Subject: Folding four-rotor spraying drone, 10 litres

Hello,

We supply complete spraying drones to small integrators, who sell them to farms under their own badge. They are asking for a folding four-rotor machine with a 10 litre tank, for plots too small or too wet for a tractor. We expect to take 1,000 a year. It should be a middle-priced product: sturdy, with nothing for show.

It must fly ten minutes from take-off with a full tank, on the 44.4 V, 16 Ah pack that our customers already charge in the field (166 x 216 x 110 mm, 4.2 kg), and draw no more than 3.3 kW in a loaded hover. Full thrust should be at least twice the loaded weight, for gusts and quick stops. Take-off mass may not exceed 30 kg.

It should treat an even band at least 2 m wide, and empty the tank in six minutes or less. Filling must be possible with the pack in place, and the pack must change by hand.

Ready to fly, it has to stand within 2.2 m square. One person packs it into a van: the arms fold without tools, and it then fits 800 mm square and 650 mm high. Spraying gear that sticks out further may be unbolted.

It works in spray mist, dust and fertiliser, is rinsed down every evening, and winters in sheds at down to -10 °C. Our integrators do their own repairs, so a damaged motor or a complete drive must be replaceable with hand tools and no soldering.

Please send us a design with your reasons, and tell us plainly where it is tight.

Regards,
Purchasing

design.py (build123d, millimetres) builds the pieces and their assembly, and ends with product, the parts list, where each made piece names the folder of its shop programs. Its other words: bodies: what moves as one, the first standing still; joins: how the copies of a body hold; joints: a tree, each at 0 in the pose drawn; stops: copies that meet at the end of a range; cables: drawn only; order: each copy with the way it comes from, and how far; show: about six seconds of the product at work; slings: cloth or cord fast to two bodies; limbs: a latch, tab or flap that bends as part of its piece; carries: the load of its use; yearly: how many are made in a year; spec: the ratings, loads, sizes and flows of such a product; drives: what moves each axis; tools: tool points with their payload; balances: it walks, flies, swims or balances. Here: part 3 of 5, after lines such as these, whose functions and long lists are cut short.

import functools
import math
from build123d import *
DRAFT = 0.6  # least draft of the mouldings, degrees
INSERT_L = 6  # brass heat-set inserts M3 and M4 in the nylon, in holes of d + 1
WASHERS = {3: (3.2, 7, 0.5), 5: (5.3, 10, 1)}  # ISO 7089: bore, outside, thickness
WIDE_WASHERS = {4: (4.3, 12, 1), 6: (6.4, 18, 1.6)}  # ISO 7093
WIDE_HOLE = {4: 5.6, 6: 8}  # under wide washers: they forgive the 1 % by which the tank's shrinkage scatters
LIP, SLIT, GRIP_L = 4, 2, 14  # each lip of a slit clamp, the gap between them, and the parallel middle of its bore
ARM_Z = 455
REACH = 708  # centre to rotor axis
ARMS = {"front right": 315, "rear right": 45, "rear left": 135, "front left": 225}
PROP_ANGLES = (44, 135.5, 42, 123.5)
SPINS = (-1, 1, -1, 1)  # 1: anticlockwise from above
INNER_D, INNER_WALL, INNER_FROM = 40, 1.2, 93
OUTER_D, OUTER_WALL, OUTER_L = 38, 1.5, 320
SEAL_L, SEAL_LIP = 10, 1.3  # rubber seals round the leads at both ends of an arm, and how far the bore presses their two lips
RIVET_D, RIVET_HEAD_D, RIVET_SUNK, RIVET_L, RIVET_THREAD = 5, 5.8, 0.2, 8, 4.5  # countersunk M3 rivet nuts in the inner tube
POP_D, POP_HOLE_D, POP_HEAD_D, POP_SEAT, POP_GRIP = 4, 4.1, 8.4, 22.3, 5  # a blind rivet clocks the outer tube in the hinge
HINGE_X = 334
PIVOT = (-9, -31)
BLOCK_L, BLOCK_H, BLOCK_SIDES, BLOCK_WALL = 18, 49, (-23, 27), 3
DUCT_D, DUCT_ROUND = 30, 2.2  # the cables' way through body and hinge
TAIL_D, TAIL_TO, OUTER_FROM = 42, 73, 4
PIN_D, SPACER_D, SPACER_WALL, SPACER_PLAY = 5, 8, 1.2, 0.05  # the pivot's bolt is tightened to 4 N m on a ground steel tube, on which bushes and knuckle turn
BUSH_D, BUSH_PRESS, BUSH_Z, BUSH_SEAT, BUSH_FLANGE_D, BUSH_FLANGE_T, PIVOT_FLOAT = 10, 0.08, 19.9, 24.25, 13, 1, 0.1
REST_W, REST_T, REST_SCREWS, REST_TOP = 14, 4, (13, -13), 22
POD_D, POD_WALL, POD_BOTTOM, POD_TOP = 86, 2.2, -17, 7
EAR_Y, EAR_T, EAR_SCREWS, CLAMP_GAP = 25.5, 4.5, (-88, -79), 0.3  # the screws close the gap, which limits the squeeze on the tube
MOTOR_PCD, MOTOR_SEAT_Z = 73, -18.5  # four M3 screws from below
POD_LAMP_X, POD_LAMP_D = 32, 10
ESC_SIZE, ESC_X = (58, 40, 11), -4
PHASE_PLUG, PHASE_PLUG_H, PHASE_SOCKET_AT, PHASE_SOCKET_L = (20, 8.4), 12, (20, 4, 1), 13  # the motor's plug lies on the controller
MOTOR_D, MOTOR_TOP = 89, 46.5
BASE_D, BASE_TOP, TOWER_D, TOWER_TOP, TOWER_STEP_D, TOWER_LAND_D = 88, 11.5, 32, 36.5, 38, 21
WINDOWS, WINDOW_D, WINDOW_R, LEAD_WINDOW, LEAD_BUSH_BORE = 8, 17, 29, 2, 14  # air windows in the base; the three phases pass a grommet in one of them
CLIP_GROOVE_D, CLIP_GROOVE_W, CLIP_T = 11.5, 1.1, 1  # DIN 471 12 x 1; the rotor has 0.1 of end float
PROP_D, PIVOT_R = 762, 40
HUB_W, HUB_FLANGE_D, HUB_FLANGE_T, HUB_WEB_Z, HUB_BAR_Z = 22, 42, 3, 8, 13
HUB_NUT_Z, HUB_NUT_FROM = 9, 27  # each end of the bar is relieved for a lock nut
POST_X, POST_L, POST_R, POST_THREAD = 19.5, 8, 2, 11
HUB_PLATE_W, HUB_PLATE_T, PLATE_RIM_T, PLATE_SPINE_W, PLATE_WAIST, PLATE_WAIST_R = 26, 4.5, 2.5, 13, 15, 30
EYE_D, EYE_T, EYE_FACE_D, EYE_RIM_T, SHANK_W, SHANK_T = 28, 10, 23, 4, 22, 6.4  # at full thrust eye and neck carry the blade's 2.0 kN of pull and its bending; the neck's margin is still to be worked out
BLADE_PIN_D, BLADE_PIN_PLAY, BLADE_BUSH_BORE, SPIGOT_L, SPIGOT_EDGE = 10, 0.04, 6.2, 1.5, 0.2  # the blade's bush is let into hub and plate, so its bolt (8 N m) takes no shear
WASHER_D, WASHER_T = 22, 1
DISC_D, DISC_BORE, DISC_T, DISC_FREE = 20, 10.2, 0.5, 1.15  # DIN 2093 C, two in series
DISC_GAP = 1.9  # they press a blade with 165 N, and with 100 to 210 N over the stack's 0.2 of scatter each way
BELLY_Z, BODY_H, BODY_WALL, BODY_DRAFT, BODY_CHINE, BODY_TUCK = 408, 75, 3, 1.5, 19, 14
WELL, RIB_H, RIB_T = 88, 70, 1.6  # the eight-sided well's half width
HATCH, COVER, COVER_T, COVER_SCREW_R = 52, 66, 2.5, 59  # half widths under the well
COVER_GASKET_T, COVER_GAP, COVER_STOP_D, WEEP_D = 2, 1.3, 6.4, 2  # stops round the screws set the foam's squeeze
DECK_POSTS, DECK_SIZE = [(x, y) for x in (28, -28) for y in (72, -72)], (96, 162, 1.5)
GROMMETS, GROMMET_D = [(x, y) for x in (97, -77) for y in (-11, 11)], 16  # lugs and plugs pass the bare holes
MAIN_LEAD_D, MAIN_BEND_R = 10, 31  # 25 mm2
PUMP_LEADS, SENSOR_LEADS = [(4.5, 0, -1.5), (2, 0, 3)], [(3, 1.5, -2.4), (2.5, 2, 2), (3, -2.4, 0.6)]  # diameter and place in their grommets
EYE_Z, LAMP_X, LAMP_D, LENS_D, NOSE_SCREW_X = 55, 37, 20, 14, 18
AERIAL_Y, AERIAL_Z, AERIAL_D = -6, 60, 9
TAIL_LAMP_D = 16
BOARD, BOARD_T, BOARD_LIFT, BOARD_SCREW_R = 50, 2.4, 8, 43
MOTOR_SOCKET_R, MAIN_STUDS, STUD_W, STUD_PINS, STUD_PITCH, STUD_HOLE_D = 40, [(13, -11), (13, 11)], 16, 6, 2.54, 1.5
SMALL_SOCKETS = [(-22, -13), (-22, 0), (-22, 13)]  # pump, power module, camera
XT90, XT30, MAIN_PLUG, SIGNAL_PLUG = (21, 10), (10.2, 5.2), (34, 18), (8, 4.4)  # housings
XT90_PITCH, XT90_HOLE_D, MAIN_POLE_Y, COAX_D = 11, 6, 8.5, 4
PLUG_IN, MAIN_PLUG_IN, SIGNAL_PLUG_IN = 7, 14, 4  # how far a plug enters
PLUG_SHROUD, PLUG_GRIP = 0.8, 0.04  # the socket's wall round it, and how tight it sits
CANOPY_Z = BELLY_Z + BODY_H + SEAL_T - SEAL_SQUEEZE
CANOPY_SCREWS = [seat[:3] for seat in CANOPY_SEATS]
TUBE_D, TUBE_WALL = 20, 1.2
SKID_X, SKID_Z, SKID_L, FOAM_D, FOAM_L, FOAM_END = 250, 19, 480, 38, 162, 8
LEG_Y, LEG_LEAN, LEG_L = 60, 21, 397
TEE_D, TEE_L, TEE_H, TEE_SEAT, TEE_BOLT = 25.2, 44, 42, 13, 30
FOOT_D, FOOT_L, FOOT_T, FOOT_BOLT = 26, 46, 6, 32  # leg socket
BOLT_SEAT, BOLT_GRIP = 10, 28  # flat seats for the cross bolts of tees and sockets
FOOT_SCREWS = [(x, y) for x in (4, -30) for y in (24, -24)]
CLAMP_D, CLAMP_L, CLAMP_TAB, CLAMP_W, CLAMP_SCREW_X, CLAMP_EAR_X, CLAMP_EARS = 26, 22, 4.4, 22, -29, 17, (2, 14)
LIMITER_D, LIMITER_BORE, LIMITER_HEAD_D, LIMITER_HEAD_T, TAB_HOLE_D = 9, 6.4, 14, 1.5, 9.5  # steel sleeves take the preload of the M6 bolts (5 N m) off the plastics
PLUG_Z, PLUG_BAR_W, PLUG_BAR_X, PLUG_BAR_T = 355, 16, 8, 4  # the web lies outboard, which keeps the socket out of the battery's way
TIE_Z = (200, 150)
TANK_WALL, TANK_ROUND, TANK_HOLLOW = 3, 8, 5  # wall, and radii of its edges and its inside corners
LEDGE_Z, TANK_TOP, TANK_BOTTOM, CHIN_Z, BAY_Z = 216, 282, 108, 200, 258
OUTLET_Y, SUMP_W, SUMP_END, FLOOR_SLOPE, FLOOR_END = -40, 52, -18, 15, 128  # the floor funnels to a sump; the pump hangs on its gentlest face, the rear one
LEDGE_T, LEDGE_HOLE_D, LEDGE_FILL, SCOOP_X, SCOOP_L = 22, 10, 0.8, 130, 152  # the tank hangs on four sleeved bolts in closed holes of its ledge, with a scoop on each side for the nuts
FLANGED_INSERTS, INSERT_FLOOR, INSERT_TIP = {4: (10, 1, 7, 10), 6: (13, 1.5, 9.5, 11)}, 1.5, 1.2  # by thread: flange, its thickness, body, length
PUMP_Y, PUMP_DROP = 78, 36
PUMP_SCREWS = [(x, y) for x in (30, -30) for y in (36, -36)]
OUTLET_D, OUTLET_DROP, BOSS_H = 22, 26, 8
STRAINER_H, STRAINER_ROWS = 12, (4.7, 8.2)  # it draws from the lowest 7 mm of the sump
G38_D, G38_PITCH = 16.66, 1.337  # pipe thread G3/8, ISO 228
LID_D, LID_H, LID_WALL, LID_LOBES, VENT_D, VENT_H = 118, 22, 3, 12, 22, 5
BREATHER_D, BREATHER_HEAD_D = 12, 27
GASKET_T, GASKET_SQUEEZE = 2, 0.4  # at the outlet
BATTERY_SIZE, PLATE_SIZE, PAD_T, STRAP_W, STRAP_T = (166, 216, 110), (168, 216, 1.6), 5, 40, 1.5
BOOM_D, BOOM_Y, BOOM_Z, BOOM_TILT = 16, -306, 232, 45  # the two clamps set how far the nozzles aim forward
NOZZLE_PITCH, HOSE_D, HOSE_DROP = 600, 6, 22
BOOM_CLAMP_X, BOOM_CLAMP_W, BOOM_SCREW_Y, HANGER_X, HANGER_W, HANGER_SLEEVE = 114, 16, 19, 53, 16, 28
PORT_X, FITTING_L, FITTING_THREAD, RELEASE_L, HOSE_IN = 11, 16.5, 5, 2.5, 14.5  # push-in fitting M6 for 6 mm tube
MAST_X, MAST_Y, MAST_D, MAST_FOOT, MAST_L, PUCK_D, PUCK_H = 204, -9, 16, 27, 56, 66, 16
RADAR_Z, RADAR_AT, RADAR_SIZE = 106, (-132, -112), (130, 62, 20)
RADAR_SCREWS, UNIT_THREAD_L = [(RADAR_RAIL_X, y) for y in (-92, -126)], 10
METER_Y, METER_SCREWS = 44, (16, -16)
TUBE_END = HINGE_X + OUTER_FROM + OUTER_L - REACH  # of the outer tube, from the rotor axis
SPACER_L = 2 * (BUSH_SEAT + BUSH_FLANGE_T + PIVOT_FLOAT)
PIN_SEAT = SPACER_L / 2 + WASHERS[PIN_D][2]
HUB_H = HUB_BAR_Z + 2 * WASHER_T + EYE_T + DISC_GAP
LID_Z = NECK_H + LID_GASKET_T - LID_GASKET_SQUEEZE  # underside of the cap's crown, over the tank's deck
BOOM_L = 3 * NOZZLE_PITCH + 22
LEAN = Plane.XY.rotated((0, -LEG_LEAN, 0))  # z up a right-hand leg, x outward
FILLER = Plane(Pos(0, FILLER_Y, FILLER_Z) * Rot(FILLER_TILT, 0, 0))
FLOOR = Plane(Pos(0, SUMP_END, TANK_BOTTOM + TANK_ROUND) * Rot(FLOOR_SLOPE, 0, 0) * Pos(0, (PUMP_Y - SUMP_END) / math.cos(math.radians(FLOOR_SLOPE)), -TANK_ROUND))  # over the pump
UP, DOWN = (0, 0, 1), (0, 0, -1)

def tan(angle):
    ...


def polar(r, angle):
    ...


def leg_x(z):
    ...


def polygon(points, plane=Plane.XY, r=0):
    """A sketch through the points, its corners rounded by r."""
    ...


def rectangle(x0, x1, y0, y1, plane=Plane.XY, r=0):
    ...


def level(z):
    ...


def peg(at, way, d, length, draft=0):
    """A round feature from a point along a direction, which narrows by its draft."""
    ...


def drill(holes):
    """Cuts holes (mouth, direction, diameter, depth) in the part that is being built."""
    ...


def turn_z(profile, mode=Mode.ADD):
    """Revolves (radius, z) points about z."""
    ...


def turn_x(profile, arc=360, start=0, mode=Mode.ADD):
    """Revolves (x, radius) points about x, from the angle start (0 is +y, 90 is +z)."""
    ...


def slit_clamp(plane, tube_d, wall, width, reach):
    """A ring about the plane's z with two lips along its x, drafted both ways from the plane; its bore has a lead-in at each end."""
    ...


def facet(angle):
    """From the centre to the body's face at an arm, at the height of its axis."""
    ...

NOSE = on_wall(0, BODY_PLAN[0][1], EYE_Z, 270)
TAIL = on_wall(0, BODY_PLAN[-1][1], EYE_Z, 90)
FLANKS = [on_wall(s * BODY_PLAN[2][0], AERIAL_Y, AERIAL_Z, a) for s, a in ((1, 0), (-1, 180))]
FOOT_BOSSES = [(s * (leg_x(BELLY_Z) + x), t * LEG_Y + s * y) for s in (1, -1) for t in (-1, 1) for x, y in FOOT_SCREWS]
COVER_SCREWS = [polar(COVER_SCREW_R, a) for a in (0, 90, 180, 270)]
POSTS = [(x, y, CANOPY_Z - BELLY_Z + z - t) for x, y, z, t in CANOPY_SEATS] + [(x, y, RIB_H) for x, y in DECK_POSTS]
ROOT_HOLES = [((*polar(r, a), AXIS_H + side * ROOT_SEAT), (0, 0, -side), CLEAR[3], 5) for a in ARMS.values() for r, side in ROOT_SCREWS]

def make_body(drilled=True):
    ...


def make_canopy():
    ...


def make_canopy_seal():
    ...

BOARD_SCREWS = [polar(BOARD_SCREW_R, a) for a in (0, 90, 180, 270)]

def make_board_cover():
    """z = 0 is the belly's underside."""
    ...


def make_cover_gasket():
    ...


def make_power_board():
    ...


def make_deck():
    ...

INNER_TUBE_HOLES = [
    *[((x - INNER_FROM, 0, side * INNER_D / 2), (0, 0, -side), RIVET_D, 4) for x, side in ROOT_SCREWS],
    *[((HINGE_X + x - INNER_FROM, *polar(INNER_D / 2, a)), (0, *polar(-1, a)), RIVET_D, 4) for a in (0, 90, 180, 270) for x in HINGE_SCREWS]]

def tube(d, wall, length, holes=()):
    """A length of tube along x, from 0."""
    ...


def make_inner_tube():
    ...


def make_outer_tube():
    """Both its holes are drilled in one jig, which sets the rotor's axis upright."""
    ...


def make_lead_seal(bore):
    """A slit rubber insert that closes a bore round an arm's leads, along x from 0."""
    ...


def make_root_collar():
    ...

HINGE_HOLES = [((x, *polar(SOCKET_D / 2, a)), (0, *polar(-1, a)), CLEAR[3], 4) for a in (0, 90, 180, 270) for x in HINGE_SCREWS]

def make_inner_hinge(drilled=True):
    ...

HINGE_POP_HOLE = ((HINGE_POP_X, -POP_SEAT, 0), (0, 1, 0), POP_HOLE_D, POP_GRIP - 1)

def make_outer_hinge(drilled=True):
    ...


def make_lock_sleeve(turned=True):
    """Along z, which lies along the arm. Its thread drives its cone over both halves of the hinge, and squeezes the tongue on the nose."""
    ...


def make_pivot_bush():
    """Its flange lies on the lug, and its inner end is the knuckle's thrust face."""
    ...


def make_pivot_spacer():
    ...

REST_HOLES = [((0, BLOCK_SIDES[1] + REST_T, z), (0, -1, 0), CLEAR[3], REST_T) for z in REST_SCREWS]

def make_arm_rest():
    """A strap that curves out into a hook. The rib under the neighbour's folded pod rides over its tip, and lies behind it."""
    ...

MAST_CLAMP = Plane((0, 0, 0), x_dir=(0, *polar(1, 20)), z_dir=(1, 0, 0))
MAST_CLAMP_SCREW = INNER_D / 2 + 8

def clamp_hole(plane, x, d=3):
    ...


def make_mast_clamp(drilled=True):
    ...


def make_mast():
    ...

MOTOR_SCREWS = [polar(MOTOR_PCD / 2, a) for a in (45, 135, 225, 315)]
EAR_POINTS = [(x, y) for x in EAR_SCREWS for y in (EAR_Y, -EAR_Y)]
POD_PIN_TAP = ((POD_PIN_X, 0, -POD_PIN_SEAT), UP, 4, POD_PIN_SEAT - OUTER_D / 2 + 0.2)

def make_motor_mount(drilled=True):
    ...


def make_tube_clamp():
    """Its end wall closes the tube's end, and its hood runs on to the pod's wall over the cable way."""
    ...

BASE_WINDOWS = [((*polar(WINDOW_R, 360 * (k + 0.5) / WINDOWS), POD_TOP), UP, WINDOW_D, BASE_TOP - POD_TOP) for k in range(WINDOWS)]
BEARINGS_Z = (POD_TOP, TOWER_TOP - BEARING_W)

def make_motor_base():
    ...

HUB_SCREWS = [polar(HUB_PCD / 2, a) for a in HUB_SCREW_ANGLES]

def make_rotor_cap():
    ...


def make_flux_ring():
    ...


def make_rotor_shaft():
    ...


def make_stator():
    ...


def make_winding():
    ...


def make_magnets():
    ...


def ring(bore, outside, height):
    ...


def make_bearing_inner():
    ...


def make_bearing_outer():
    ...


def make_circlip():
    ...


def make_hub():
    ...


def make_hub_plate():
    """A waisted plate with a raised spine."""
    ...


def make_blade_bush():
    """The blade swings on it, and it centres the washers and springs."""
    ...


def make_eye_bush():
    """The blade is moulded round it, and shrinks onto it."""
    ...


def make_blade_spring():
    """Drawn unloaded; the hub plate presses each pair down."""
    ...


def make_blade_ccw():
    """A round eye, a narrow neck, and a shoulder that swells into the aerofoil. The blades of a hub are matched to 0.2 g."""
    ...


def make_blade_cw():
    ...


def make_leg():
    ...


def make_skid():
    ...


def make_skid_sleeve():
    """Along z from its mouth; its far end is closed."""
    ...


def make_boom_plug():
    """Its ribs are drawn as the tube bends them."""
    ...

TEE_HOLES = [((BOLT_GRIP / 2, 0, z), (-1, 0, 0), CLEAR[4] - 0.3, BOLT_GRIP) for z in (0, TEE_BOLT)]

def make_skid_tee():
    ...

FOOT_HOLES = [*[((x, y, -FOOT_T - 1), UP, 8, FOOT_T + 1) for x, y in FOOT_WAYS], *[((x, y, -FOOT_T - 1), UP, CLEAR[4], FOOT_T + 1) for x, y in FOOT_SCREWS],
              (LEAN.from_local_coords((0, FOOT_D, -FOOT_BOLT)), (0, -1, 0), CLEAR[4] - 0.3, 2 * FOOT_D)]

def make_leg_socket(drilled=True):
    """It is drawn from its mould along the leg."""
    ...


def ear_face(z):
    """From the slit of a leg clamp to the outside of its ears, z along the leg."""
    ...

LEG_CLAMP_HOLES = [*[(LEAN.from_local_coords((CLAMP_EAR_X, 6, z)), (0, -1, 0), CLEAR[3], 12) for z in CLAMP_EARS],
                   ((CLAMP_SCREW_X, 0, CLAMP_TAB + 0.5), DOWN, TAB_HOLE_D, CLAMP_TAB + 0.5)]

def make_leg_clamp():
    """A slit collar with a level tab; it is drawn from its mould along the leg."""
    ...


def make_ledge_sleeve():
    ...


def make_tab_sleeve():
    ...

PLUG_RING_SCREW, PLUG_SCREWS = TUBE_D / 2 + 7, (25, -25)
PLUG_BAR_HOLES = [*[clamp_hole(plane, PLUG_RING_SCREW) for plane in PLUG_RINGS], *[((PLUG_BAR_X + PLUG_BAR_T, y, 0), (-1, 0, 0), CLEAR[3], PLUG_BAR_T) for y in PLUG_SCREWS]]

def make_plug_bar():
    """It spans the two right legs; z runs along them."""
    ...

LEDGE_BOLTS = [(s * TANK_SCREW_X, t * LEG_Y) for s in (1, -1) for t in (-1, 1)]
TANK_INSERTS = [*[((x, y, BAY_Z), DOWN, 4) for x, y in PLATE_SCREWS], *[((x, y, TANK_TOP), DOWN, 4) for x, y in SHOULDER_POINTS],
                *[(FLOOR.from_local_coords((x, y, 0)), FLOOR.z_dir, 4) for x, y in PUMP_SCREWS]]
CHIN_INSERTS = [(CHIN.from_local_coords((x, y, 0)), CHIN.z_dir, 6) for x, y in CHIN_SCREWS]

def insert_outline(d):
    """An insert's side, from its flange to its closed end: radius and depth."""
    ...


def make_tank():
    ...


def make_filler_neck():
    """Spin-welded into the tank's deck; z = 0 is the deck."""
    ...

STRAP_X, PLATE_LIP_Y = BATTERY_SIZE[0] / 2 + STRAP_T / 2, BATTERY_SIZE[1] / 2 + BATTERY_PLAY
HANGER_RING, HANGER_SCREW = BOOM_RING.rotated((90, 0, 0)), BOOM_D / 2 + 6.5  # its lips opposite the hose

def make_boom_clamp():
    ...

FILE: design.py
def make_hose_hanger():
    with BuildPart() as hanger:
        extrude(rectangle(-1.6, 1.6, -HOSE_DROP, -BOOM_D / 2, Plane.YZ), HANGER_W / 2 - 1.5, both=True, taper=DRAFT)
        for way in (1, -1):
            add(peg((0, 0, -HOSE_DROP), (way, 0, 0), HOSE_D + 4.6, HANGER_SLEEVE / 2, DRAFT))
        slit_clamp(HANGER_RING, BOOM_D, 2.6, HANGER_W, HANGER_SCREW + 4)
        drill([((0, 0, -HOSE_DROP), (way, 0, 0), HOSE_D, HANGER_SLEEVE, -DRAFT) for way in (1, -1)])
        drill([clamp_hole(HANGER_RING, HANGER_SCREW)])
    return hanger.part


# Bought units, with their mountings and passages but without their works


def make_boom():
    return tube(BOOM_D, 1, BOOM_L)


def make_nozzle_body():
    """About the boom, along x; it sprays toward -z, and its anti-drip valve leans toward +x."""
    valve, root = Vector(polar(1, -40)[0], 0, polar(1, -40)[1]), Vector(0, 0, -33)
    with BuildPart() as body:
        add([peg((-11, 0, 0), (1, 0, 0), 24, 22), peg((0, 0, 0), DOWN, 13, 74), peg((-PORT_X, 0, -HOSE_DROP), (1, 0, 0), 14, 2 * PORT_X), peg(root, valve, 12.6, 22)])
        extrude(rectangle(-8, 8, -5, 5, level(8), 2), 8)
        add([peg(root + valve * 14, valve, 17, 6), peg(root + valve * 32, valve, 11, 7)])
        with BuildSketch(Plane(root + valve * 20, z_dir=valve)):
            Circle(11.5)
            with PolarLocations(13, 6):
                Circle(3.5, mode=Mode.SUBTRACT)
        extrude(amount=12)
        drill([((-12, 0, 0), (1, 0, 0), BOOM_D, 24), ((-PORT_X, 0, -HOSE_DROP), (1, 0, 0), 6, 2 * PORT_X), ((0, 0, -HOSE_DROP), DOWN, 4, 60)])
        extrude(rectangle(-12, 12, -0.6, 0.6), 17, mode=Mode.SUBTRACT)
    return body.part


def make_nozzle_cap():
    with BuildPart() as cap:
        turn_z([(6.5, -62), (10.5, -62), (11.5, -64), (11.5, -74), (9.5, -76), (9, -82), (5.5, -82), (5.5, -76), (6.5, -76)])
        with BuildSketch(level(-73)):
            with PolarLocations(11, 6):
                Circle(2.5)
        extrude(amount=9)
    return cap.part


def make_nozzle_tip():
    with BuildPart() as tip:
        turn_z([(2, -74), (6.5, -74), (6.5, -76), (5.5, -76), (5.5, -85), (4, -87), (0.5, -87), (0.5, -85), (2, -83)])
        extrude(polygon([(0, -85.8), (0.8, -87.2), (-0.8, -87.2)], Plane.YZ), 6, both=True, mode=Mode.SUBTRACT)  # the slit that makes the fan
    return tip.part


def make_fitting():
    """Push-in fitting M6 for 6 mm tube; it seats on z = 0."""
    with BuildPart() as fitting:
        turn_z([(0, -FITTING_THREAD), (3, -FITTING_THREAD), (3, 0), (5.9, 0), (5.9, FITTING_L), (0, FITTING_L)])
        with BuildSketch():
            RegularPolygon(6, 6, major_radius=False)
        extrude(amount=4)
        drill([((0, 0, FITTING_L), DOWN, HOSE_D, HOSE_IN), ((0, 0, -FITTING_THREAD), UP, 3, FITTING_L)])
    return fitting.part


def make_fitting_collar():
    return ring(HOSE_D, 10, RELEASE_L)


def make_port_plug():
    with BuildPart() as plug:
        turn_z([(0, -FITTING_THREAD), (3, -FITTING_THREAD), (3, 0), (5, 0), (5, 3), (0, 3)])
    return plug.part


TEE_RUN, TEE_DROP, ELBOW_DROP = 18, 14, 23


def make_hose_tee():
    with BuildPart() as tee:
        add([peg((-TEE_RUN, 0, 0), (1, 0, 0), 12, 2 * TEE_RUN), peg((0, 0, 0), DOWN, 11.6, 10), peg((0, 0, -8), DOWN, 14, TEE_DROP - 8)])
        extrude(rectangle(-6, 6, -2, 2, level(4), 1), 8)
        drill([((s * TEE_RUN, 0, 0), (-s, 0, 0), HOSE_D, HOSE_IN) for s in (1, -1)] + [((-TEE_RUN, 0, 0), (1, 0, 0), 4, 2 * TEE_RUN), ((0, 0, 0), DOWN, 4, 12), ((0, 0, -10), DOWN, 8, 12)])
    return tee.part


def make_hose_elbow():
    """Its stem plugs into the tee from below; the feed hose comes from +y."""
    with BuildPart() as elbow:
        add([peg((0, 0, -10), DOWN, 8, 12), peg((0, 0, -TEE_DROP - 4), DOWN, 12, 11), peg((0, 0, -ELBOW_DROP), (0, 1, 0), 9.8, 20)])
        drill([((0, 0, -10), DOWN, 5, ELBOW_DROP - 8), ((0, 0, -ELBOW_DROP), (0, 1, 0), 4, 20), ((0, 20, -ELBOW_DROP), (0, -1, 0), 8, 12)])
    return elbow.part


INNER_HOSE = (TEE_RUN - HOSE_IN, NOZZLE_PITCH / 2 - PORT_X - FITTING_L + HOSE_IN)
OUTER_HOSE = (NOZZLE_PITCH / 2 + PORT_X + FITTING_L - HOSE_IN, 1.5 * NOZZLE_PITCH - PORT_X - FITTING_L + HOSE_IN)


def make_hose(ends):
    return tube(HOSE_D, 1, ends[1] - ends[0])


def case(size, r=3):
    """A unit's case, standing on z = 0."""
    with BuildPart() as box:
        extrude(rectangle(-size[0] / 2, size[0] / 2, -size[1] / 2, size[1] / 2, r=r), size[2])
        fillet(box.edges().group_by(Axis.Z)[-1], r / 3)
    return box.part


def make_battery():
    width, length, height = BATTERY_SIZE
    with BuildPart() as battery:
        extrude(rectangle(-width / 2, width / 2, 0, height, Plane.XZ, 6), length / 2, both=True)
        chamfer(battery.edges().filter_by(Plane.XZ), 2)
        for y in (1, -1):  # a sunk panel in each end
            extrude(rectangle(-45, 45, 6, height - 6, Plane.XZ.offset(y * length / 2), 4), -y * 3, mode=Mode.SUBTRACT)
    return battery.part


def make_strap():
    """Round the battery and, through its slots, the plate; z = 0 is the plate's underside."""
    x, top = STRAP_X - STRAP_T / 2, PLATE_SIZE[2] + PAD_T + BATTERY_SIZE[2]
    with BuildPart() as strap:
        extrude(rectangle(-x - STRAP_T, x + STRAP_T, -STRAP_T, top + STRAP_T, Plane.XZ, 3 + STRAP_T), STRAP_W / 2, both=True)
        extrude(rectangle(-x, x, 0, top, Plane.XZ, 3), STRAP_W / 2, both=True, mode=Mode.SUBTRACT)
        extrude(rectangle(-STRAP_W / 2 - 3, STRAP_W / 2 + 3, top - 60, top - 30, Plane.YZ.offset(-x - STRAP_T), 3), -4)  # buckle, on the left side
    return strap.part


PUMP_PORTS_X, PUMP_END = -48, 40


def make_pump():
    """Its feet lie on z = 0, its axis along x below them; both ports face along y."""
    axis = -PUMP_DROP
    with BuildPart() as pump:
        extrude(rectangle(-38, 38, -43, 43, r=6), -3)
        extrude(rectangle(-22, 22, -14, 14, level(-3)), -10)
        add(peg((-30, 0, axis), (1, 0, 0), 54, 30 + PUMP_END))
        extrude(rectangle(-29, 29, axis - 29, axis + 29, Plane.YZ.offset(-66), 12), 38)
        add([peg((PUMP_PORTS_X, -42, axis), (0, 1, 0), 19, 84), peg((PUMP_PORTS_X, -18, axis - 20), DOWN, 12, 18)])
        add(peg((-66, -14, axis + 12), (-1, 0, 0), 16, 8))  # cap of the bypass valve
        drill([((PUMP_PORTS_X, s * 42, axis), (0, -s, 0), d, 14) for s, d in ((1, 12), (-1, 8))] + [((x, y, 0), DOWN, WIDE_HOLE[4], 3) for x, y in PUMP_SCREWS])
        drill([((PUMP_END, 0, axis), (-1, 0, 0), 8.1, 30)])
    return pump.part


def make_pump_rotor():
    with BuildPart() as rotor:
        turn_x([(-29.9, 0), (-29.9, 4), (0.5, 4), (0.5, 24), (24, 24), (26, 22), (26, 0)])
    return rotor.part


def make_outlet_boss():
    """Spin-welded into the tank's floor; z = 0 is the tank's underside."""
    r, spigot = G38_D / 2, OUTLET_D / 2 - 0.1
    with BuildPart() as boss:
        turn_z([(r, -BOSS_H), (13, -BOSS_H), (13, -3), (18, -3), (18, 0), (spigot, 0), (spigot, TANK_WALL), (r, TANK_WALL)])
    return boss.part


OUTLET_SEAT = -BOSS_H - GASKET_T + GASKET_SQUEEZE


def make_outlet():
    """A low strainer in the sump, and a swivelling elbow toward -x; z = 0 is the tank's underside."""
    r, seat, axis = G38_D / 2, OUTLET_SEAT, -OUTLET_DROP
    with BuildPart() as outlet:
        turn_z([(0, axis - 10.5), (10, axis - 10.5), (10, seat - 1.5), (12, seat - 1.5), (12, seat), (r, seat), (r, 1), (7, 2), (7, STRAINER_H), (0, STRAINER_H)])
        with BuildSketch(level(seat - 1.5)):
            RegularPolygon(10.2, 6, major_radius=False)
        extrude(amount=-4)
        add(peg((0, 0, axis), (-1, 0, 0), 19, 30))
        drill([((0, 0, axis - 5), UP, 9, OUTLET_DROP + STRAINER_H + 3.5), ((0, 0, axis), (-1, 0, 0), 8.4, 20), ((-30, 0, axis), (1, 0, 0), 12, 23)])
        drill([((*polar(12, a), z), (*polar(-1, a), 0), 3, 24) for k, z in enumerate(STRAINER_ROWS) for a in range(30 * k, 180, 60)])
    return outlet.part


METER_H = 20


def make_flow_meter():
    with BuildPart() as meter:
        add(case((26, 52, 34), 5))
        add(peg((0, -38, METER_H), (0, 1, 0), 18, 76))
        drill([((0, -38, METER_H), (0, 1, 0), 9, 76), *[((0, s * 38, METER_H), (0, -s, 0), 12, 12) for s in (1, -1)], *[((0, y, 0), UP, 4, UNIT_THREAD_L) for y in METER_SCREWS]])
    return meter.part


RADAR_TAPS = [(x - RADAR_AT[0], y - RADAR_AT[1]) for x, y in RADAR_SCREWS]


def make_radar():
    with BuildPart() as radar:
        add(case(RADAR_SIZE, 14))
        drill([((x, y, RADAR_SIZE[2]), DOWN, 4, UNIT_THREAD_L) for x, y in RADAR_TAPS])
    return radar.part

def make_puck():
    r = PUCK_D / 2
    with BuildPart() as puck:
        turn_z([(0, 0), (MAST_D / 2 - 1, 0), (r - 4, 0), (r, 4), (r, 8), (r - 5, PUCK_H - 2), (r - 12, PUCK_H - 0.6), (r - 12.5, PUCK_H - 1.4), (r - 13.5, PUCK_H - 1.4), (r - 14, PUCK_H), (0, PUCK_H)])
        add(peg((0, 0, 0), DOWN, MAST_D - 2.1, 12))
    return puck.part


def make_camera():
    """Camera between two lamps, behind the nose wall; z = 0 is the wall's outside."""
    with BuildPart() as camera:
        extrude(rectangle(-47, 47, -13, 13, level(-BODY_WALL), 4), -18)
        add([peg((0, 0, -BODY_WALL), UP, LENS_D - 0.2, BODY_WALL + 2), *[peg((x, 0, -BODY_WALL), UP, LAMP_D - 0.2, BODY_WALL + 1) for x in (LAMP_X, -LAMP_X)]])
        drill([((0, 0, 2), DOWN, 8, 1.5), *[((x, 0, -BODY_WALL), DOWN, 3, 7) for x in (NOSE_SCREW_X, -NOSE_SCREW_X)]])
    return camera.part


def make_lamp_lens():
    with BuildPart() as lens:
        turn_z([(0, 0), (LAMP_D / 2 - 0.3, 0), (LAMP_D / 2 - 0.8, 2), (0, 2)])
        add([peg((*polar(4.6, a), 2), DOWN, 7, 1.2, 55) for a in (90, 210, 330)], mode=Mode.SUBTRACT)
    return lens.part


def make_lamp(d, wall):
    """A potted lamp that presses into a wall from outside, z = 0."""
    with BuildPart() as lamp:
        turn_z([(0, -wall - 3), (d / 2 - 0.1, -wall - 3), (d / 2 - 0.1, 0), (d / 2 + 2, 0), (d / 2 + 1.5, 2.5), (d / 4, 4), (0, 4)])
    return lamp.part


def make_aerial():
    """A stub that snaps into the body's side, z, with a whip that hangs down and inward."""
    with BuildPart() as aerial:
        add([peg((0, 0, -BODY_WALL - 0.1), UP, AERIAL_D + 0.3, 40), peg((0, 0, 0), UP, 14, 4), peg((0, 0, -BODY_WALL), DOWN, AERIAL_D + 1.4, 4, 14)])
        add(peg((0, 6, 34), (0, -1, -tan(10)), 10, 108, 0.5))
    return aerial.part


def make_grommet(d, wall, leads):
    """It snaps into a hole from below, z = 0, and closes round its leads."""
    r = d / 2
    with BuildPart() as grommet:
        turn_z([(0, -1.5), (r + 1, -1.5), (r + 1.5, 0), (r, 0), (r, wall), (r + 0.6, wall), (r - 0.4, wall + 1.5), (0, wall + 1.5)])
        drill([((x, y, -1.5), UP, bore, wall + 3) for bore, x, y in leads])
    return grommet.part


def make_breather():
    """It snaps into the cap, and its head keeps the tether's eye on; z = 0 is the underside of the cap's crown."""
    r, head, under, top = BREATHER_D / 2, BREATHER_HEAD_D / 2, VENT_H + 0.5, LID_WALL + VENT_H
    with BuildPart() as breather:
        turn_z([(1, under - 3), (r - 0.6, under - 3), (r + 0.7, under), (r + 0.15, under), (r + 0.15, top), (head, top), (head - 1, top + 2), (1, top + 2)])
    return breather.part


def keyed(width, depth, plane=Plane.XY):
    """Outline of a plug's housing, its poles along y; the chamfered end, +y, is minus."""
    x, y = depth / 2, width / 2
    return polygon([(-x, -y), (x, -y), (x, y - x / 2), (x / 2, y), (-x / 2, y), (-x, y - x / 2)], plane)


def make_socket(width, depth, height):
    with BuildPart() as socket:
        extrude(keyed(width, depth), height)
        extrude(keyed(width - 2 * PLUG_SHROUD, depth - 2 * PLUG_SHROUD, level(height)), -PLUG_IN, mode=Mode.SUBTRACT)
    return socket.part


def make_plug(width, depth, height, enters=PLUG_IN):
    with BuildPart() as plug:
        extrude(keyed(width, depth), height)
        extrude(keyed(width - 2 * PLUG_SHROUD + PLUG_GRIP, depth - 2 * PLUG_SHROUD + PLUG_GRIP), -enters)
    return plug.part


PHASE_MOUTH = Plane(PHASE_SOCKET_AT, x_dir=UP, z_dir=(0, -1, 0))


def make_speed_controller():
    """In the pod's frame. The motor's socket lies on its top, and its own leads run through the arm to plugs in the body."""
    width, depth = PHASE_PLUG
    with BuildPart() as controller:
        with Locations((ESC_X, 0, POD_BOTTOM + POD_WALL)):
            add(case(ESC_SIZE, 10))
        extrude(rectangle(-depth / 2 - 2, depth / 2 + 0.4, -width / 2 - 0.4, width / 2 + 0.4, PHASE_MOUTH, 1), -PHASE_SOCKET_L)
        extrude(keyed(width - 2 * PLUG_SHROUD, depth - 2 * PLUG_SHROUD, PHASE_MOUTH), -PLUG_IN, mode=Mode.SUBTRACT)
    return controller.part


def make_coax_plug():
    with BuildPart() as plug:
        add([peg((0, 0, 0), UP, COAX_D + 1, SIGNAL_PLUG_H), peg((0, 0, 0), DOWN, COAX_D + PLUG_GRIP, SIGNAL_PLUG_IN)])
    return plug.part


# Units on the deck: place along y, size, and each socket's side and place along it
SOCKET_Z, SIGNAL_PLUG_H = 7, 7
AVIONICS = {"controller": (0, (54, 66, 21), {"front left": (-1, -24), "pump": (-1, -14.4), "radar": (-1, -4.8), "flow meter": (-1, 4.8), "antenna": (-1, 14.4), "rear left": (-1, 24),
                                             "front right": (1, -24), "supply": (1, -12), "tail lamp": (1, 0), "radio": (1, 12), "rear right": (1, 24)}),
            "power module": (-59, (40, 40, 14), {"supply": (1, 0)}),
            "receiver": (59, (38, 40, 13), {"radio": (1, -11), "video": (1, 0), "right aerial": (1, 11), "left aerial": (-1, 11)})}


def socket_mouth(box, name):
    _, size, sockets = AVIONICS[box]
    side, y = sockets[name]
    return Plane((side * size[0] / 2, y, SOCKET_Z), x_dir=UP, z_dir=(side, 0, 0))


def make_avionics(box):
    _, size, sockets = AVIONICS[box]
    with BuildPart() as part:
        add(case(size))
        for name in sockets:
            mouth = socket_mouth(box, name)
            if "aerial" in name:
                drill([(mouth.origin, -mouth.z_dir, COAX_D, SIGNAL_PLUG_IN)])
            else:
                extrude(keyed(*(v - 2 * PLUG_SHROUD for v in SIGNAL_PLUG), mouth), -SIGNAL_PLUG_IN, mode=Mode.SUBTRACT)
    return part.part


MAIN_MOUTH, MAIN_SOCKET_SIZE, MAIN_PLUG_H, LATCH_Z = Plane((-16, 0, 0), x_dir=(-1, 0, 0), z_dir=DOWN), (24, 40, 26), 24, 8


def make_main_socket():
    """Flanged on the bar's inner face, x = 0; the plug comes in from below, and latches in a notch."""
    depth, width, height = MAIN_SOCKET_SIZE
    x = MAIN_MOUTH.origin.X
    with BuildPart() as socket:
        extrude(rectangle(PLUG_SCREWS[1] - 5, PLUG_SCREWS[0] + 5, -7, 7, Plane.YZ, 3), -6)
        extrude(rectangle(x - depth / 2, x + depth / 2, -width / 2, width / 2, r=3), height)
        extrude(keyed(*(size - 2 * PLUG_SHROUD for size in MAIN_PLUG), MAIN_MOUTH), -MAIN_PLUG_IN, mode=Mode.SUBTRACT)
        extrude(rectangle(x - 4.5, x + 4.5, width / 2 - 1.2, width / 2, level(LATCH_Z)), 4.5, mode=Mode.SUBTRACT)
        drill([((0, y, 0), (-1, 0, 0), 3, 6) for y in PLUG_SCREWS])
    return socket.part


def make_battery_plug():
    side, face, z = MAIN_PLUG[0] / 2, MAIN_SOCKET_SIZE[1] / 2 + 0.1, -LATCH_Z - 0.05
    with BuildPart() as plug:
        add(make_plug(*MAIN_PLUG, MAIN_PLUG_H, MAIN_PLUG_IN))
        latch = [(side, 12), (face + 1.5, 12), (face + 1.5, z - 3.8), (face + 0.2, z - 3.8), (face - 0.7, z - 1), (face - 0.7, z), (face, z), (face, 8), (side, 8)]
        extrude(polygon(latch, Plane.YZ), 4, both=True)
    return plug.part


def make_cable_tie():
    """Round a leg and the leads beside it, toward +x."""
    with BuildPart() as tie:
        for grow, mode in ((1.2, Mode.ADD), (0, Mode.SUBTRACT)):
            with BuildSketch():
                Circle(TUBE_D / 2 + grow)
                with Locations((TUBE_D / 2 + 1, 0)):
                    Circle(7 + grow)
            extrude(amount=3.6, mode=mode)
        extrude(rectangle(-2.5, 2.5, TUBE_D / 2 + 0.5, TUBE_D / 2 + 5), 3.6)
    return tie.part


# Standard parts

CAP_HEADS = {3: (5.5, 3, 2.5), 4: (7, 4, 3), 5: (8.5, 5, 4), 6: (10, 6, 5)}  # ISO 4762: head, height, key
BUTTON_HEADS = {3: (5.7, 1.65, 2), 4: (7.6, 2.2, 2.5), 6: (10.5, 3.3, 4)}  # ISO 7380
LOCK_NUTS = {3: (5.5, 2.4, 4), 4: (7, 3.2, 5), 5: (8, 4.7, 6.2), 6: (10, 5.2, 7)}  # ISO 10511: flats, hexagon, height


@functools.cache
def make_screw(d, length, button=False):
    head, height, key = (BUTTON_HEADS if button else CAP_HEADS)[d]
    r, tip = head / 2, 0.12 * d
    crown = [(r, 0.15 * height), (0.88 * r, 0.5 * height), (0.5 * r, height)] if button else [(r, 0.9 * height), (0.9 * r, height)]
    with BuildPart() as screw:
        turn_z([(0, -length), (d / 2 - tip, -length), (d / 2, tip - length), (d / 2, 0), (r, 0), *crown, (0, height)])
        with BuildSketch(level(height)):
            RegularPolygon(key / 2, 6, major_radius=False)
        extrude(amount=-0.55 * height, mode=Mode.SUBTRACT)
    return screw.part


def make_tapping_screw():
    with BuildPart() as screw:
        turn_z([(0, -9.5), (0.3, -9.5), (1.45, -7.2), (1.45, 0), (2.75, 0), (2.75, 1.4), (1.8, 2.4), (0, 2.4)])
        for angle in (0, 90):
            extrude(rectangle(-1.4, 1.4, -0.3, 0.3, level(2.4).rotated((0, 0, angle))), -1.3, mode=Mode.SUBTRACT)
    return screw.part


@functools.cache
def make_lock_nut(d):
    flats, hexagon, height = LOCK_NUTS[d]
    with BuildPart() as nut:
        with BuildSketch():
            RegularPolygon(flats / 2, 6, major_radius=False)
        extrude(amount=hexagon)
        add(peg((0, 0, hexagon), UP, 0.94 * flats, height - hexagon, 15))
        drill([((0, 0, 0), UP, d, height)])
    return nut.part


@functools.cache
def make_insert(d):
    with BuildPart() as insert:
        turn_z([(d / 2, 0), (d / 2 + 0.5, 0), (d / 2 + 0.5, -INSERT_L), (d / 2, -INSERT_L)])
    return insert.part


@functools.cache
def make_flanged_insert(d):
    """Without the knurl and grooves that the melt keys into"""
    flange, _, _, length = FLANGED_INSERTS[d]
    with BuildPart() as insert:
        turn_z([(d / 2, 0), (flange / 2, 0), *[(r, -depth) for r, depth in insert_outline(d)], (0, -length), (0, INSERT_FLOOR - length), (d / 2, INSERT_FLOOR - length)])
    return insert.part


def make_rivet_nut():
    """Without the collar that folds out behind the wall as it is set"""
    r, head, neck = RIVET_D / 2, RIVET_HEAD_D / 2, RIVET_THREAD - RIVET_L
    with BuildPart() as nut:
        turn_z([(1.9, 0), (head, 0), (r, r - head), (r, 0.3 - RIVET_L), (r - 0.3, -RIVET_L), (1.5, -RIVET_L), (1.5, neck), (1.9, neck)])
    return nut.part


def make_blind_rivet():
    """As set, with the stub of its mandrel"""
    r, head, back = POP_D / 2, POP_HEAD_D / 2, -POP_GRIP
    with BuildPart() as rivet:
        turn_z([(0, 0.5), (1.2, 0.5), (1.2, 1.7), (2.7, 1.4), (head, 0.6), (head, 0), (r, 0), (r, back), (2.7, back - 0.1), (2.9, back - 1.6), (2.2, back - 4), (1.8, back - 5.6), (0, back - 5.6)])
    return rivet.part


# Places


def aim(at, way):
    """A place whose z points along way."""
    return Plane(Vector(at), z_dir=Vector(way)).location


def seated(hole, sunk=0):
    """Where a screw's head bears at a hole's mouth."""
    return aim(Vector(hole[0]) + Vector(hole[1]) * sunk, -Vector(hole[1]))


def far_side(hole, depth):
    """Where the nut bears, so deep along a hole."""
    return aim(Vector(hole[0]) + Vector(hole[1]) * depth, hole[1])


def on_leg(side, y, z):
    """A level frame on a leg's axis, x outward."""
    return Pos(side * leg_x(z), y, z) * Rot(0, 0, 90 - 90 * side)


OVER, ALONG_X = Rot(180, 0, 0), Rot(0, 90, 0)
BODY = Pos(0, 0, BELLY_Z)
ROOTS = [Pos(0, 0, ARM_Z) * Rot(0, 0, a) for a in ARMS.values()]
HINGES = [root * Pos(HINGE_X, 0, 0) for root in ROOTS]
RESTS = [hinge * Pos(-BLOCK_L / 2, 0, 0) for hinge in HINGES]
PODS = [root * Pos(REACH, 0, 0) for root in ROOTS]
ROTORS = [Pos(pod.position) * Rot(0, 0, a) for pod, a in zip(PODS, PROP_ANGLES)]
HUBS = [rotor * Pos(0, 0, MOTOR_TOP) for rotor in ROTORS]
PIVOTS = [hub * Rot(0, 0, a) * Pos(PIVOT_R, 0, HUB_BAR_Z) for hub in HUBS for a in (0, 180)]
BLADES = [pivot * Pos(0, 0, WASHER_T + EYE_T / 2) for pivot in PIVOTS]
MAST = ROOTS[3] * Pos(MAST_X, 0, 0)
LEGS = [(s, t * LEG_Y) for s in (1, -1) for t in (-1, 1)]  # right front, right rear, left front, left rear
FEET = [on_leg(s, y, BELLY_Z) for s, y in LEGS]
TEES = [on_leg(s, y, SKID_Z) * LEAN.location for s, y in LEGS]
SKIDS = [on_leg(s, 0, SKID_Z) * LEAN.location * Rot(0, 0, 90) for s in (1, -1)]
LEG_CLAMPS = [on_leg(s, y, LEDGE_Z) for s, y in LEGS] + [on_leg(s, y, RADAR_Z) for s, y in LEGS[2:]]
PLUG_BAR = on_leg(1, 0, PLUG_Z) * LEAN.location
TIES = [on_leg(*LEGS[2], z) * LEAN.location * Rot(0, 0, -90) for z in TIE_Z]
BOARD_TOP = BODY * Pos(0, 0, BOARD_LIFT + BOARD_T)
SOCKET_H, PLUG_H, SMALL_SOCKET_H, STUD_H, LUG_T, LUG_D, LUG_BARREL_D, LUG_L, WAVE_T = 18, 10, 11, 12, 2, 14, 11, 22, 0.5
MOTOR_SOCKETS = [BOARD_TOP * Rot(0, 0, a) * Pos(MOTOR_SOCKET_R, 0, 0) for a in ARMS.values()]
OUTLETS = [BOARD_TOP * Pos(x, y, 0) * Rot(0, 0, 90) for x, y in SMALL_SOCKETS]
STUDS = [BOARD_TOP * Pos(x, y, 0) for x, y in MAIN_STUDS]
DECK_TOP = BODY * Pos(0, 0, RIB_H + DECK_SIZE[2])
AVIONICS_AT = {box: DECK_TOP * Pos(0, y, 0) for box, (y, _, _) in AVIONICS.items()}
PLUGS_AT = {(box, name): AVIONICS_AT[box] * socket_mouth(box, name).location for box, (_, _, sockets) in AVIONICS.items() for name in sockets}
SIGNAL_PLUGS, COAX_PLUGS = ([key for key in PLUGS_AT if ("aerial" in key[1]) == coax] for coax in (False, True))
GROMMETS_AT = [BODY * Pos(x, y, 0) for x, y in GROMMETS]  # two for the battery's leads, one for the pump's and one for the sensors'
MAIN_SOCKET = PLUG_BAR * Pos(PLUG_BAR_X, 0, 0)
ROOT_SEATS = [BODY * seated(hole) for hole in ROOT_HOLES]
TABS = [place * Pos(CLAMP_SCREW_X, 0, CLAMP_TAB) for place in LEG_CLAMPS]
DISCS = [Pos(0, 0, 2 * WASHER_T + EYE_T), Pos(0, 0, 2 * WASHER_T + EYE_T + DISC_GAP / 2 + DISC_FREE) * OVER]
PLATE_TOP = BAY_Z + PLATE_SIZE[2]
LID = FILLER.location * Pos(0, 0, LID_Z)
OUTLET, PUMP = Pos(0, OUTLET_Y, TANK_BOTTOM), FLOOR.location
BOOM = Pos(0, BOOM_Y, BOOM_Z) * Rot(-BOOM_TILT, 0, 0)
BOOM_CLAMPS = [Pos(s * BOOM_CLAMP_X, BOOM_Y, BOOM_Z) for s in (1, -1)]
HANGERS = [BOOM * Pos(s * HANGER_X, 0, 0) for s in (1, -1)]
HOSE_LINE = BOOM * Pos(0, 0, -HOSE_DROP)
NOZZLES = [BOOM * Rot(0, 0, a) * Pos(-k * NOZZLE_PITCH, 0, 0) for a in (180, 0) for k in (0.5, 1.5)]  # right inner, right outer, left inner, left outer
PORTS = [[nozzle * aim((s * PORT_X, 0, -HOSE_DROP), (s, 0, 0)) for s in (1, -1)] for nozzle in NOZZLES]
FITTINGS = [*PORTS[0], PORTS[1][0], *PORTS[2], PORTS[3][0]]
HALF_CLAMP = LIP + SLIT / 2
SMALL_CLAMPS = [(MAST, clamp_hole(MAST_CLAMP, MAST_CLAMP_SCREW)), *[(PLUG_BAR, hole) for hole in PLUG_BAR_HOLES[:2]],
                *[(hanger, clamp_hole(HANGER_RING, HANGER_SCREW)) for hanger in HANGERS]]
EAR_SEATS = [(clamp, hole, ear_face(z)) for clamp in LEG_CLAMPS for hole, z in zip(LEG_CLAMP_HOLES, CLAMP_EARS)]
GEAR_BOLTS = [*[(foot, FOOT_HOLES[-1], FOOT_D) for foot in FEET], *[(tee, hole, BOLT_GRIP / 2) for tee in TEES for hole in TEE_HOLES]]  # frame, hole, depth of the tube's axis


def make_ring_lug():
    with BuildPart() as lug:
        with BuildSketch():
            Circle(LUG_D / 2)
            Rectangle(12, LUG_BARREL_D - 1, align=(Align.MIN, Align.CENTER))
            Circle(3.2, mode=Mode.SUBTRACT)
        extrude(amount=LUG_T)
        add(peg((9, 0, LUG_BARREL_D / 2 + 0.1), (1, 0, 0), LUG_BARREL_D, LUG_L - 9))
    return lug.part


def make_main_terminal():
    with BuildPart() as terminal:
        extrude(rectangle(-STUD_W / 2, STUD_W / 2, -STUD_W / 2, STUD_W / 2, r=1), STUD_H)
        drill([((0, 0, 0), UP, 6, STUD_H)])
    return terminal.part


if __name__ == "__main__":
    inner_tube, outer_tube, collar = make_inner_tube(), make_outer_tube(), make_root_collar()
    inner_hinge, outer_hinge, sleeve, bush, rest = make_inner_hinge(), make_outer_hinge(), make_lock_sleeve(), make_pivot_bush(), make_arm_rest()
    mount, tube_clamp, esc, pod_lamp = make_motor_mount(), make_tube_clamp(), make_speed_controller(), make_lamp(POD_LAMP_D, 0.2)
    base, stator, winding, outer_ring, inner_ring = make_motor_base(), make_stator(), make_winding(), make_bearing_outer(), make_bearing_inner()
    cap, flux_ring, magnets, shaft, circlip = make_rotor_cap(), make_flux_ring(), make_magnets(), make_rotor_shaft(), make_circlip()
    hub, hub_plate, blade_bush, eye_bush = make_hub(), make_hub_plate(), make_blade_bush(), make_eye_bush()
    spacer, ledge_sleeve, tab_sleeve, phase_plug = make_pivot_spacer(), make_ledge_sleeve(), make_tab_sleeve(), make_plug(*PHASE_PLUG, PHASE_PLUG_H)
    blade_washer = ring(DISC_BORE, WASHER_D, WASHER_T)
    blade_cw, blade_ccw = make_blade_cw(), make_blade_ccw()
    leg_socket, leg, tee, skid, foam, leg_clamp = make_leg_socket(), make_leg(), make_skid_tee(), make_skid(), make_skid_sleeve(), make_leg_clamp()
    boom_clamp, hanger, boom_plug = make_boom_clamp(), make_hose_hanger(), make_boom_plug()
    nozzle, nozzle_cap, nozzle_tip, fitting, fitting_collar, port_plug = make_nozzle_body(), make_nozzle_cap(), make_nozzle_tip(), make_fitting(), make_fitting_collar(), make_port_plug()
    inner_hose, outer_hose, lens, aerial, tie = make_hose(INNER_HOSE), make_hose(OUTER_HOSE), make_lamp_lens(), make_aerial(), make_cable_tie()
    grommet, lead_bush = make_grommet(GROMMET_D, BODY_WALL, [(MAIN_LEAD_D, 0, 0)]), make_grommet(WINDOW_D, BASE_TOP - POD_TOP, [(LEAD_BUSH_BORE, 0, 0)])
    duct_seal, tube_seal, blind_rivet = make_lead_seal(DUCT_D), make_lead_seal(OUTER_D - 2 * OUTER_WALL), make_blind_rivet()
    signal_plug, coax_plug = make_plug(*SIGNAL_PLUG, SIGNAL_PLUG_H, SIGNAL_PLUG_IN), make_coax_plug()
    washer_3, wide_4, wide_6 = ring(*WASHERS[3]), ring(*WIDE_WASHERS[4]), ring(*WIDE_WASHERS[6])
    motor_socket, motor_plug = make_socket(*XT90, SOCKET_H), make_plug(*XT90, PLUG_H)
    small_socket, small_plug = make_socket(*XT30, SMALL_SOCKET_H), make_plug(*XT30, PLUG_H)
    terminal, lug, tapping_screw, rivet_nut = make_main_terminal(), make_ring_lug(), make_tapping_screw(), make_rivet_nut()
    pin_washer, blade_spring, terminal_washer = ring(*WASHERS[PIN_D]), make_blade_spring(), ring(6.4, 12, WAVE_T)
    assembly = Compound(children=[
        BODY * make_body(),  # Body-1
        Pos(0, 0, CANOPY_Z) * make_canopy(),  # Canopy-1
        BODY * Pos(0, 0, BODY_H) * make_canopy_seal(),  # Canopy seal-1
        *[Pos(x, y, CANOPY_Z + z) * make_screw(3, 8, True) for x, y, z in CANOPY_SCREWS],  # Canopy screw
        *[BODY * Pos(post) * make_insert(3) for post in POSTS],  # Post insert
        *[BODY * Pos(x, y, 0) * OVER * make_insert(3) for x, y in COVER_SCREWS],  # Cover insert
        *[BODY * Pos(x, y, 0) * OVER * make_insert(4) for x, y in FOOT_BOSSES],  # Leg insert
        *[place * grommet for place in GROMMETS_AT[:2]],  # Grommet
        GROMMETS_AT[2] * make_grommet(GROMMET_D, BODY_WALL, PUMP_LEADS),  # Pump grommet-1
        GROMMETS_AT[3] * make_grommet(GROMMET_D, BODY_WALL, SENSOR_LEADS),  # Sensor grommet-1
        BODY * make_board_cover(),  # Board cover-1
        BODY * Pos(0, 0, -COVER_GAP) * make_cover_gasket(),  # Cover gasket-1
        *[BODY * Pos(x, y, -COVER_GAP - COVER_T) * OVER * make_screw(3, 10, True) for x, y in COVER_SCREWS],  # Cover screw
        BODY * Pos(0, 0, BOARD_LIFT) * make_power_board(),  # Power board-1
        *[BOARD_TOP * Pos(x, y, 0) * tapping_screw for x, y in BOARD_SCREWS],  # Board screw
        *[place * motor_socket for place in MOTOR_SOCKETS],  # Motor socket
        *[place * Pos(0, 0, SOCKET_H) * motor_plug for place in MOTOR_SOCKETS],  # Motor plug
        *[place * small_socket for place in OUTLETS],  # Small socket
        *[place * Pos(0, 0, SMALL_SOCKET_H) * small_plug for place in OUTLETS],  # Small plug
        *[place * terminal for place in STUDS],  # Main terminal
        *[place * Pos(0, 0, STUD_H) * lug for place in STUDS],  # Ring lug
        *[place * Pos(0, 0, STUD_H + LUG_T) * terminal_washer for place in STUDS],  # Terminal washer
        *[place * Pos(0, 0, STUD_H + LUG_T + WAVE_T) * make_screw(6, 12, True) for place in STUDS],  # Terminal screw
        BODY * Pos(0, 0, RIB_H) * make_deck(),  # Deck-1
        *[DECK_TOP * Pos(x, y, 0) * make_screw(3, 8, True) for x, y in DECK_POSTS],  # Deck screw
        AVIONICS_AT["controller"] * make_avionics("controller"),  # Flight controller-1
        AVIONICS_AT["power module"] * make_avionics("power module"),  # Power module-1
        AVIONICS_AT["receiver"] * make_avionics("receiver"),  # Receiver-1
        *[PLUGS_AT[key] * signal_plug for key in SIGNAL_PLUGS],  # Signal plug
        *[PLUGS_AT[key] * coax_plug for key in COAX_PLUGS],  # Coax plug
        BODY * NOSE.location * make_camera(),  # Camera-1
        *[BODY * NOSE.location * Pos(x, 0, 1) * lens for x in (LAMP_X, -LAMP_X)],  # Lamp lens
        *[BODY * NOSE.location * Pos(x, 0, 0) * make_screw(3, 8, True) for x in (NOSE_SCREW_X, -NOSE_SCREW_X)],  # Camera screw
        BODY * TAIL.location * make_lamp(TAIL_LAMP_D, BODY_WALL),  # Tail lamp-1
        *[BODY * flank.location * aerial for flank in FLANKS],  # Aerial
        *[root * Pos(INNER_FROM, 0, 0) * inner_tube for root in ROOTS],  # Inner tube
        *[root * Pos(INNER_FROM, 0, 0) * seated(hole, RIVET_SUNK) * rivet_nut for root in ROOTS for hole in INNER_TUBE_HOLES],  # Rivet nut
        *[place * washer_3 for place in ROOT_SEATS],  # Root washer
        *[place * Pos(0, 0, WASHERS[3][2]) * make_screw(3, 12, True) for place in ROOT_SEATS],  # Root screw
        *[root * Pos(INNER_FROM - SEAL_L, 0, 0) * duct_seal for root in ROOTS],  # Duct seal
        *[root * Pos(facet(a) + 0.3, 0, 0) * ALONG_X * collar for root, a in zip(ROOTS, ARMS.values())],  # Root collar
        *[hinge * inner_hinge for hinge in HINGES],  # Inner hinge
        *[hinge * seated(hole) * make_screw(3, 10, True) for hinge in HINGES for hole in HINGE_HOLES],  # Hinge screw
        *[hinge * Pos(*PIVOT, 0) * side * Pos(0, 0, BUSH_Z) * bush for hinge in HINGES for side in (Location(), OVER)],  # Pivot bush
        *[hinge * Pos(*PIVOT, -SPACER_L / 2) * spacer for hinge in HINGES],  # Pivot spacer
        *[hinge * Pos(*PIVOT, 0) * side * Pos(0, 0, SPACER_L / 2) * pin_washer for hinge in HINGES for side in (Location(), OVER)],  # Pivot washer
        *[hinge * Pos(*PIVOT, PIN_SEAT) * make_screw(PIN_D, 60) for hinge in HINGES],  # Pivot bolt
        *[hinge * Pos(*PIVOT, -PIN_SEAT) * OVER * make_lock_nut(PIN_D) for hinge in HINGES],  # Pivot nut
        *[place * rest for place in RESTS],  # Arm rest
        *[place * seated(hole, REST_T) * make_insert(3) for place in RESTS for hole in REST_HOLES],  # Rest insert
        *[place * seated(hole) * make_screw(3, 10, True) for place in RESTS for hole in REST_HOLES],  # Rest screw
        *[hinge * outer_hinge for hinge in HINGES],  # Outer hinge
        *[hinge * ALONG_X * sleeve for hinge in HINGES],  # Lock sleeve
        *[hinge * Pos(OUTER_FROM, 0, 0) * outer_tube for hinge in HINGES],  # Outer tube
        *[hinge * seated(HINGE_POP_HOLE) * blind_rivet for hinge in HINGES],  # Tube rivet
        *[pod * seated(POD_PIN_TAP) * make_screw(4, 8, True) for pod in PODS],  # Pod screw
        *[pod * Pos(TUBE_END - SEAL_L, 0, 0) * tube_seal for pod in PODS],  # Tube seal
        *[pod * mount for pod in PODS],  # Motor mount
        *[pod * tube_clamp for pod in PODS],  # Tube clamp
        *[pod * Pos(x, y, CLAMP_GAP / 2 + EAR_T) * make_screw(3, 12) for pod in PODS for x, y in EAR_POINTS],  # Clamp screw
        *[pod * esc for pod in PODS],  # Speed controller
        *[pod * PHASE_MOUTH.location * phase_plug for pod in PODS],  # Phase plug
        *[pod * Pos(POD_LAMP_X, 0, POD_BOTTOM) * OVER * pod_lamp for pod in PODS],  # Pod lamp
        *[pod * base for pod in PODS],  # Motor base
        *[pod * Pos(BASE_WINDOWS[LEAD_WINDOW][0]) * lead_bush for pod in PODS],  # Phase grommet
        *[pod * Pos(x, y, MOTOR_SEAT_Z) * OVER * make_screw(3, 30) for pod in PODS for x, y in MOTOR_SCREWS],  # Motor screw
        *[pod * stator for pod in PODS],  # Stator
        *[pod * winding for pod in PODS],  # Winding
        *[pod * Pos(0, 0, z) * outer_ring for pod in PODS for z in BEARINGS_Z],  # Bearing outer ring

        *[pod * Pos(0, 0, z) * inner_ring for pod in PODS for z in BEARINGS_Z],  # Bearing inner ring
        *[rotor * cap for rotor in ROTORS],  # Rotor cap
        *[rotor * flux_ring for rotor in ROTORS],  # Flux ring
        *[rotor * magnets for rotor in ROTORS],  # Magnet ring
        *[rotor * shaft for rotor in ROTORS],  # Rotor shaft
        *[rotor * Pos(0, 0, POD_TOP - CLIP_T) * circlip for rotor in ROTORS],  # Circlip
        *[place * hub for place in HUBS],  # Hub
        *[place * Pos(x, y, HUB_FLANGE_T) * make_screw(3, 8) for place in HUBS for x, y in HUB_SCREWS],  # Hub screw
        *[place * Pos(0, 0, HUB_H) * hub_plate for place in HUBS],  # Hub plate
        *[place * Pos(s * POST_X, 0, HUB_H + HUB_PLATE_T) * make_screw(4, 12, True) for place in HUBS for s in (1, -1)],  # Plate screw
        *[pivot * Pos(0, 0, -SPIGOT_L) * blade_bush for pivot in PIVOTS],  # Blade bush
        *[pivot * blade_washer for pivot in PIVOTS],  # Thrust washer
        *[pivot * Pos(0, 0, WASHER_T + EYE_T) * blade_washer for pivot in PIVOTS],  # Friction washer
        *[pivot * place * blade_spring for pivot in PIVOTS for place in DISCS],  # Blade spring
        *[pivot * Pos(0, 0, HUB_H - HUB_BAR_Z + HUB_PLATE_T) * make_screw(6, 30, True) for pivot in PIVOTS],  # Blade bolt
        *[pivot * Pos(0, 0, HUB_NUT_Z - HUB_BAR_Z) * OVER * make_lock_nut(6) for pivot in PIVOTS],  # Blade nut
        *[pivot * Pos(0, 0, WASHER_T) * eye_bush for pivot in PIVOTS],  # Eye bush
        *[place * blade_cw for k, place in enumerate(BLADES) if SPINS[k // 2] < 0],  # Clockwise blade
        *[place * blade_ccw for k, place in enumerate(BLADES) if SPINS[k // 2] > 0],  # Anticlockwise blade
        MAST * make_mast_clamp(),  # Mast clamp-1
        MAST * Pos(0, MAST_Y, MAST_FOOT) * Rot(0, -90, 0) * make_mast(),  # Mast-1
        MAST * Pos(0, MAST_Y, MAST_FOOT + MAST_L) * make_puck(),  # Satellite antenna-1
        *[foot * leg_socket for foot in FEET],  # Leg socket
        *[foot * Pos(x, y, -FOOT_T) * OVER * make_screw(4, 12) for foot in FEET for x, y in FOOT_SCREWS],  # Socket screw
        *[place * Pos(0, 0, TEE_SEAT) * Rot(0, -90, 0) * leg for place in TEES],  # Leg
        *[place * tee for place in TEES],  # Skid tee
        *[place * Rot(90, 0, 0) * Pos(-SKID_L / 2, 0, 0) * skid for place in SKIDS],  # Skid
        *[place * Rot(0, 0, a) * Pos(SKID_L / 2 + FOAM_END - FOAM_L, 0, 0) * ALONG_X * foam for place in SKIDS for a in (0, 180)],  # Skid sleeve
        *[place * seated(hole, axis - BOLT_GRIP / 2) * make_screw(4, 35) for place, hole, axis in GEAR_BOLTS],  # Gear bolt
        *[place * far_side(hole, axis + BOLT_GRIP / 2) * make_lock_nut(4) for place, hole, axis in GEAR_BOLTS],  # Gear nut
        *[place * leg_clamp for place in LEG_CLAMPS],  # Leg clamp
        *[place * seated(hole, 6 - half) * make_screw(3, 16) for place, hole, half in EAR_SEATS],  # Ear screw
        *[place * far_side(hole, 6 + half) * make_lock_nut(3) for place, hole, half in EAR_SEATS],  # Ear nut
        *[place * seated(hole) * make_screw(3, 16) for place, hole in SMALL_CLAMPS],  # Lip screw
        *[place * far_side(hole, 2 * HALF_CLAMP) * make_lock_nut(3) for place, hole in SMALL_CLAMPS],  # Lip nut
        PLUG_BAR * make_plug_bar(),  # Plug bar-1
        MAIN_SOCKET * make_main_socket(),  # Main socket-1
        MAIN_SOCKET * MAIN_MOUTH.location * make_battery_plug(),  # Battery plug-1
        *[PLUG_BAR * seated(hole) * make_screw(3, 10, True) for hole in PLUG_BAR_HOLES[2:]],  # Plug screw
        *[place * tie for place in TIES],  # Cable tie
        Location() * make_tank(),  # Tank-1
        *[seated(hole) * make_flanged_insert(6) for hole in CHIN_INSERTS],  # Chin insert
        *[seated(hole) * make_flanged_insert(4) for hole in TANK_INSERTS],  # Tank insert
        *[place * ledge_sleeve for place in TABS[:4]],  # Ledge sleeve
        *[place * tab_sleeve for place in TABS[4:]],  # Tab sleeve
        *[place * Pos(0, 0, LIMITER_HEAD_T) * make_screw(6, 40) for place in TABS[:4]],  # Tank screw
        *[Pos(x, y, LEDGE_Z - LEDGE_T) * OVER * wide_6 for x, y in LEDGE_BOLTS],  # Ledge washer
        *[Pos(x, y, LEDGE_Z - LEDGE_T - WIDE_WASHERS[6][2]) * OVER * make_lock_nut(6) for x, y in LEDGE_BOLTS],  # Ledge nut
        FILLER.location * make_filler_neck(),  # Filler neck-1
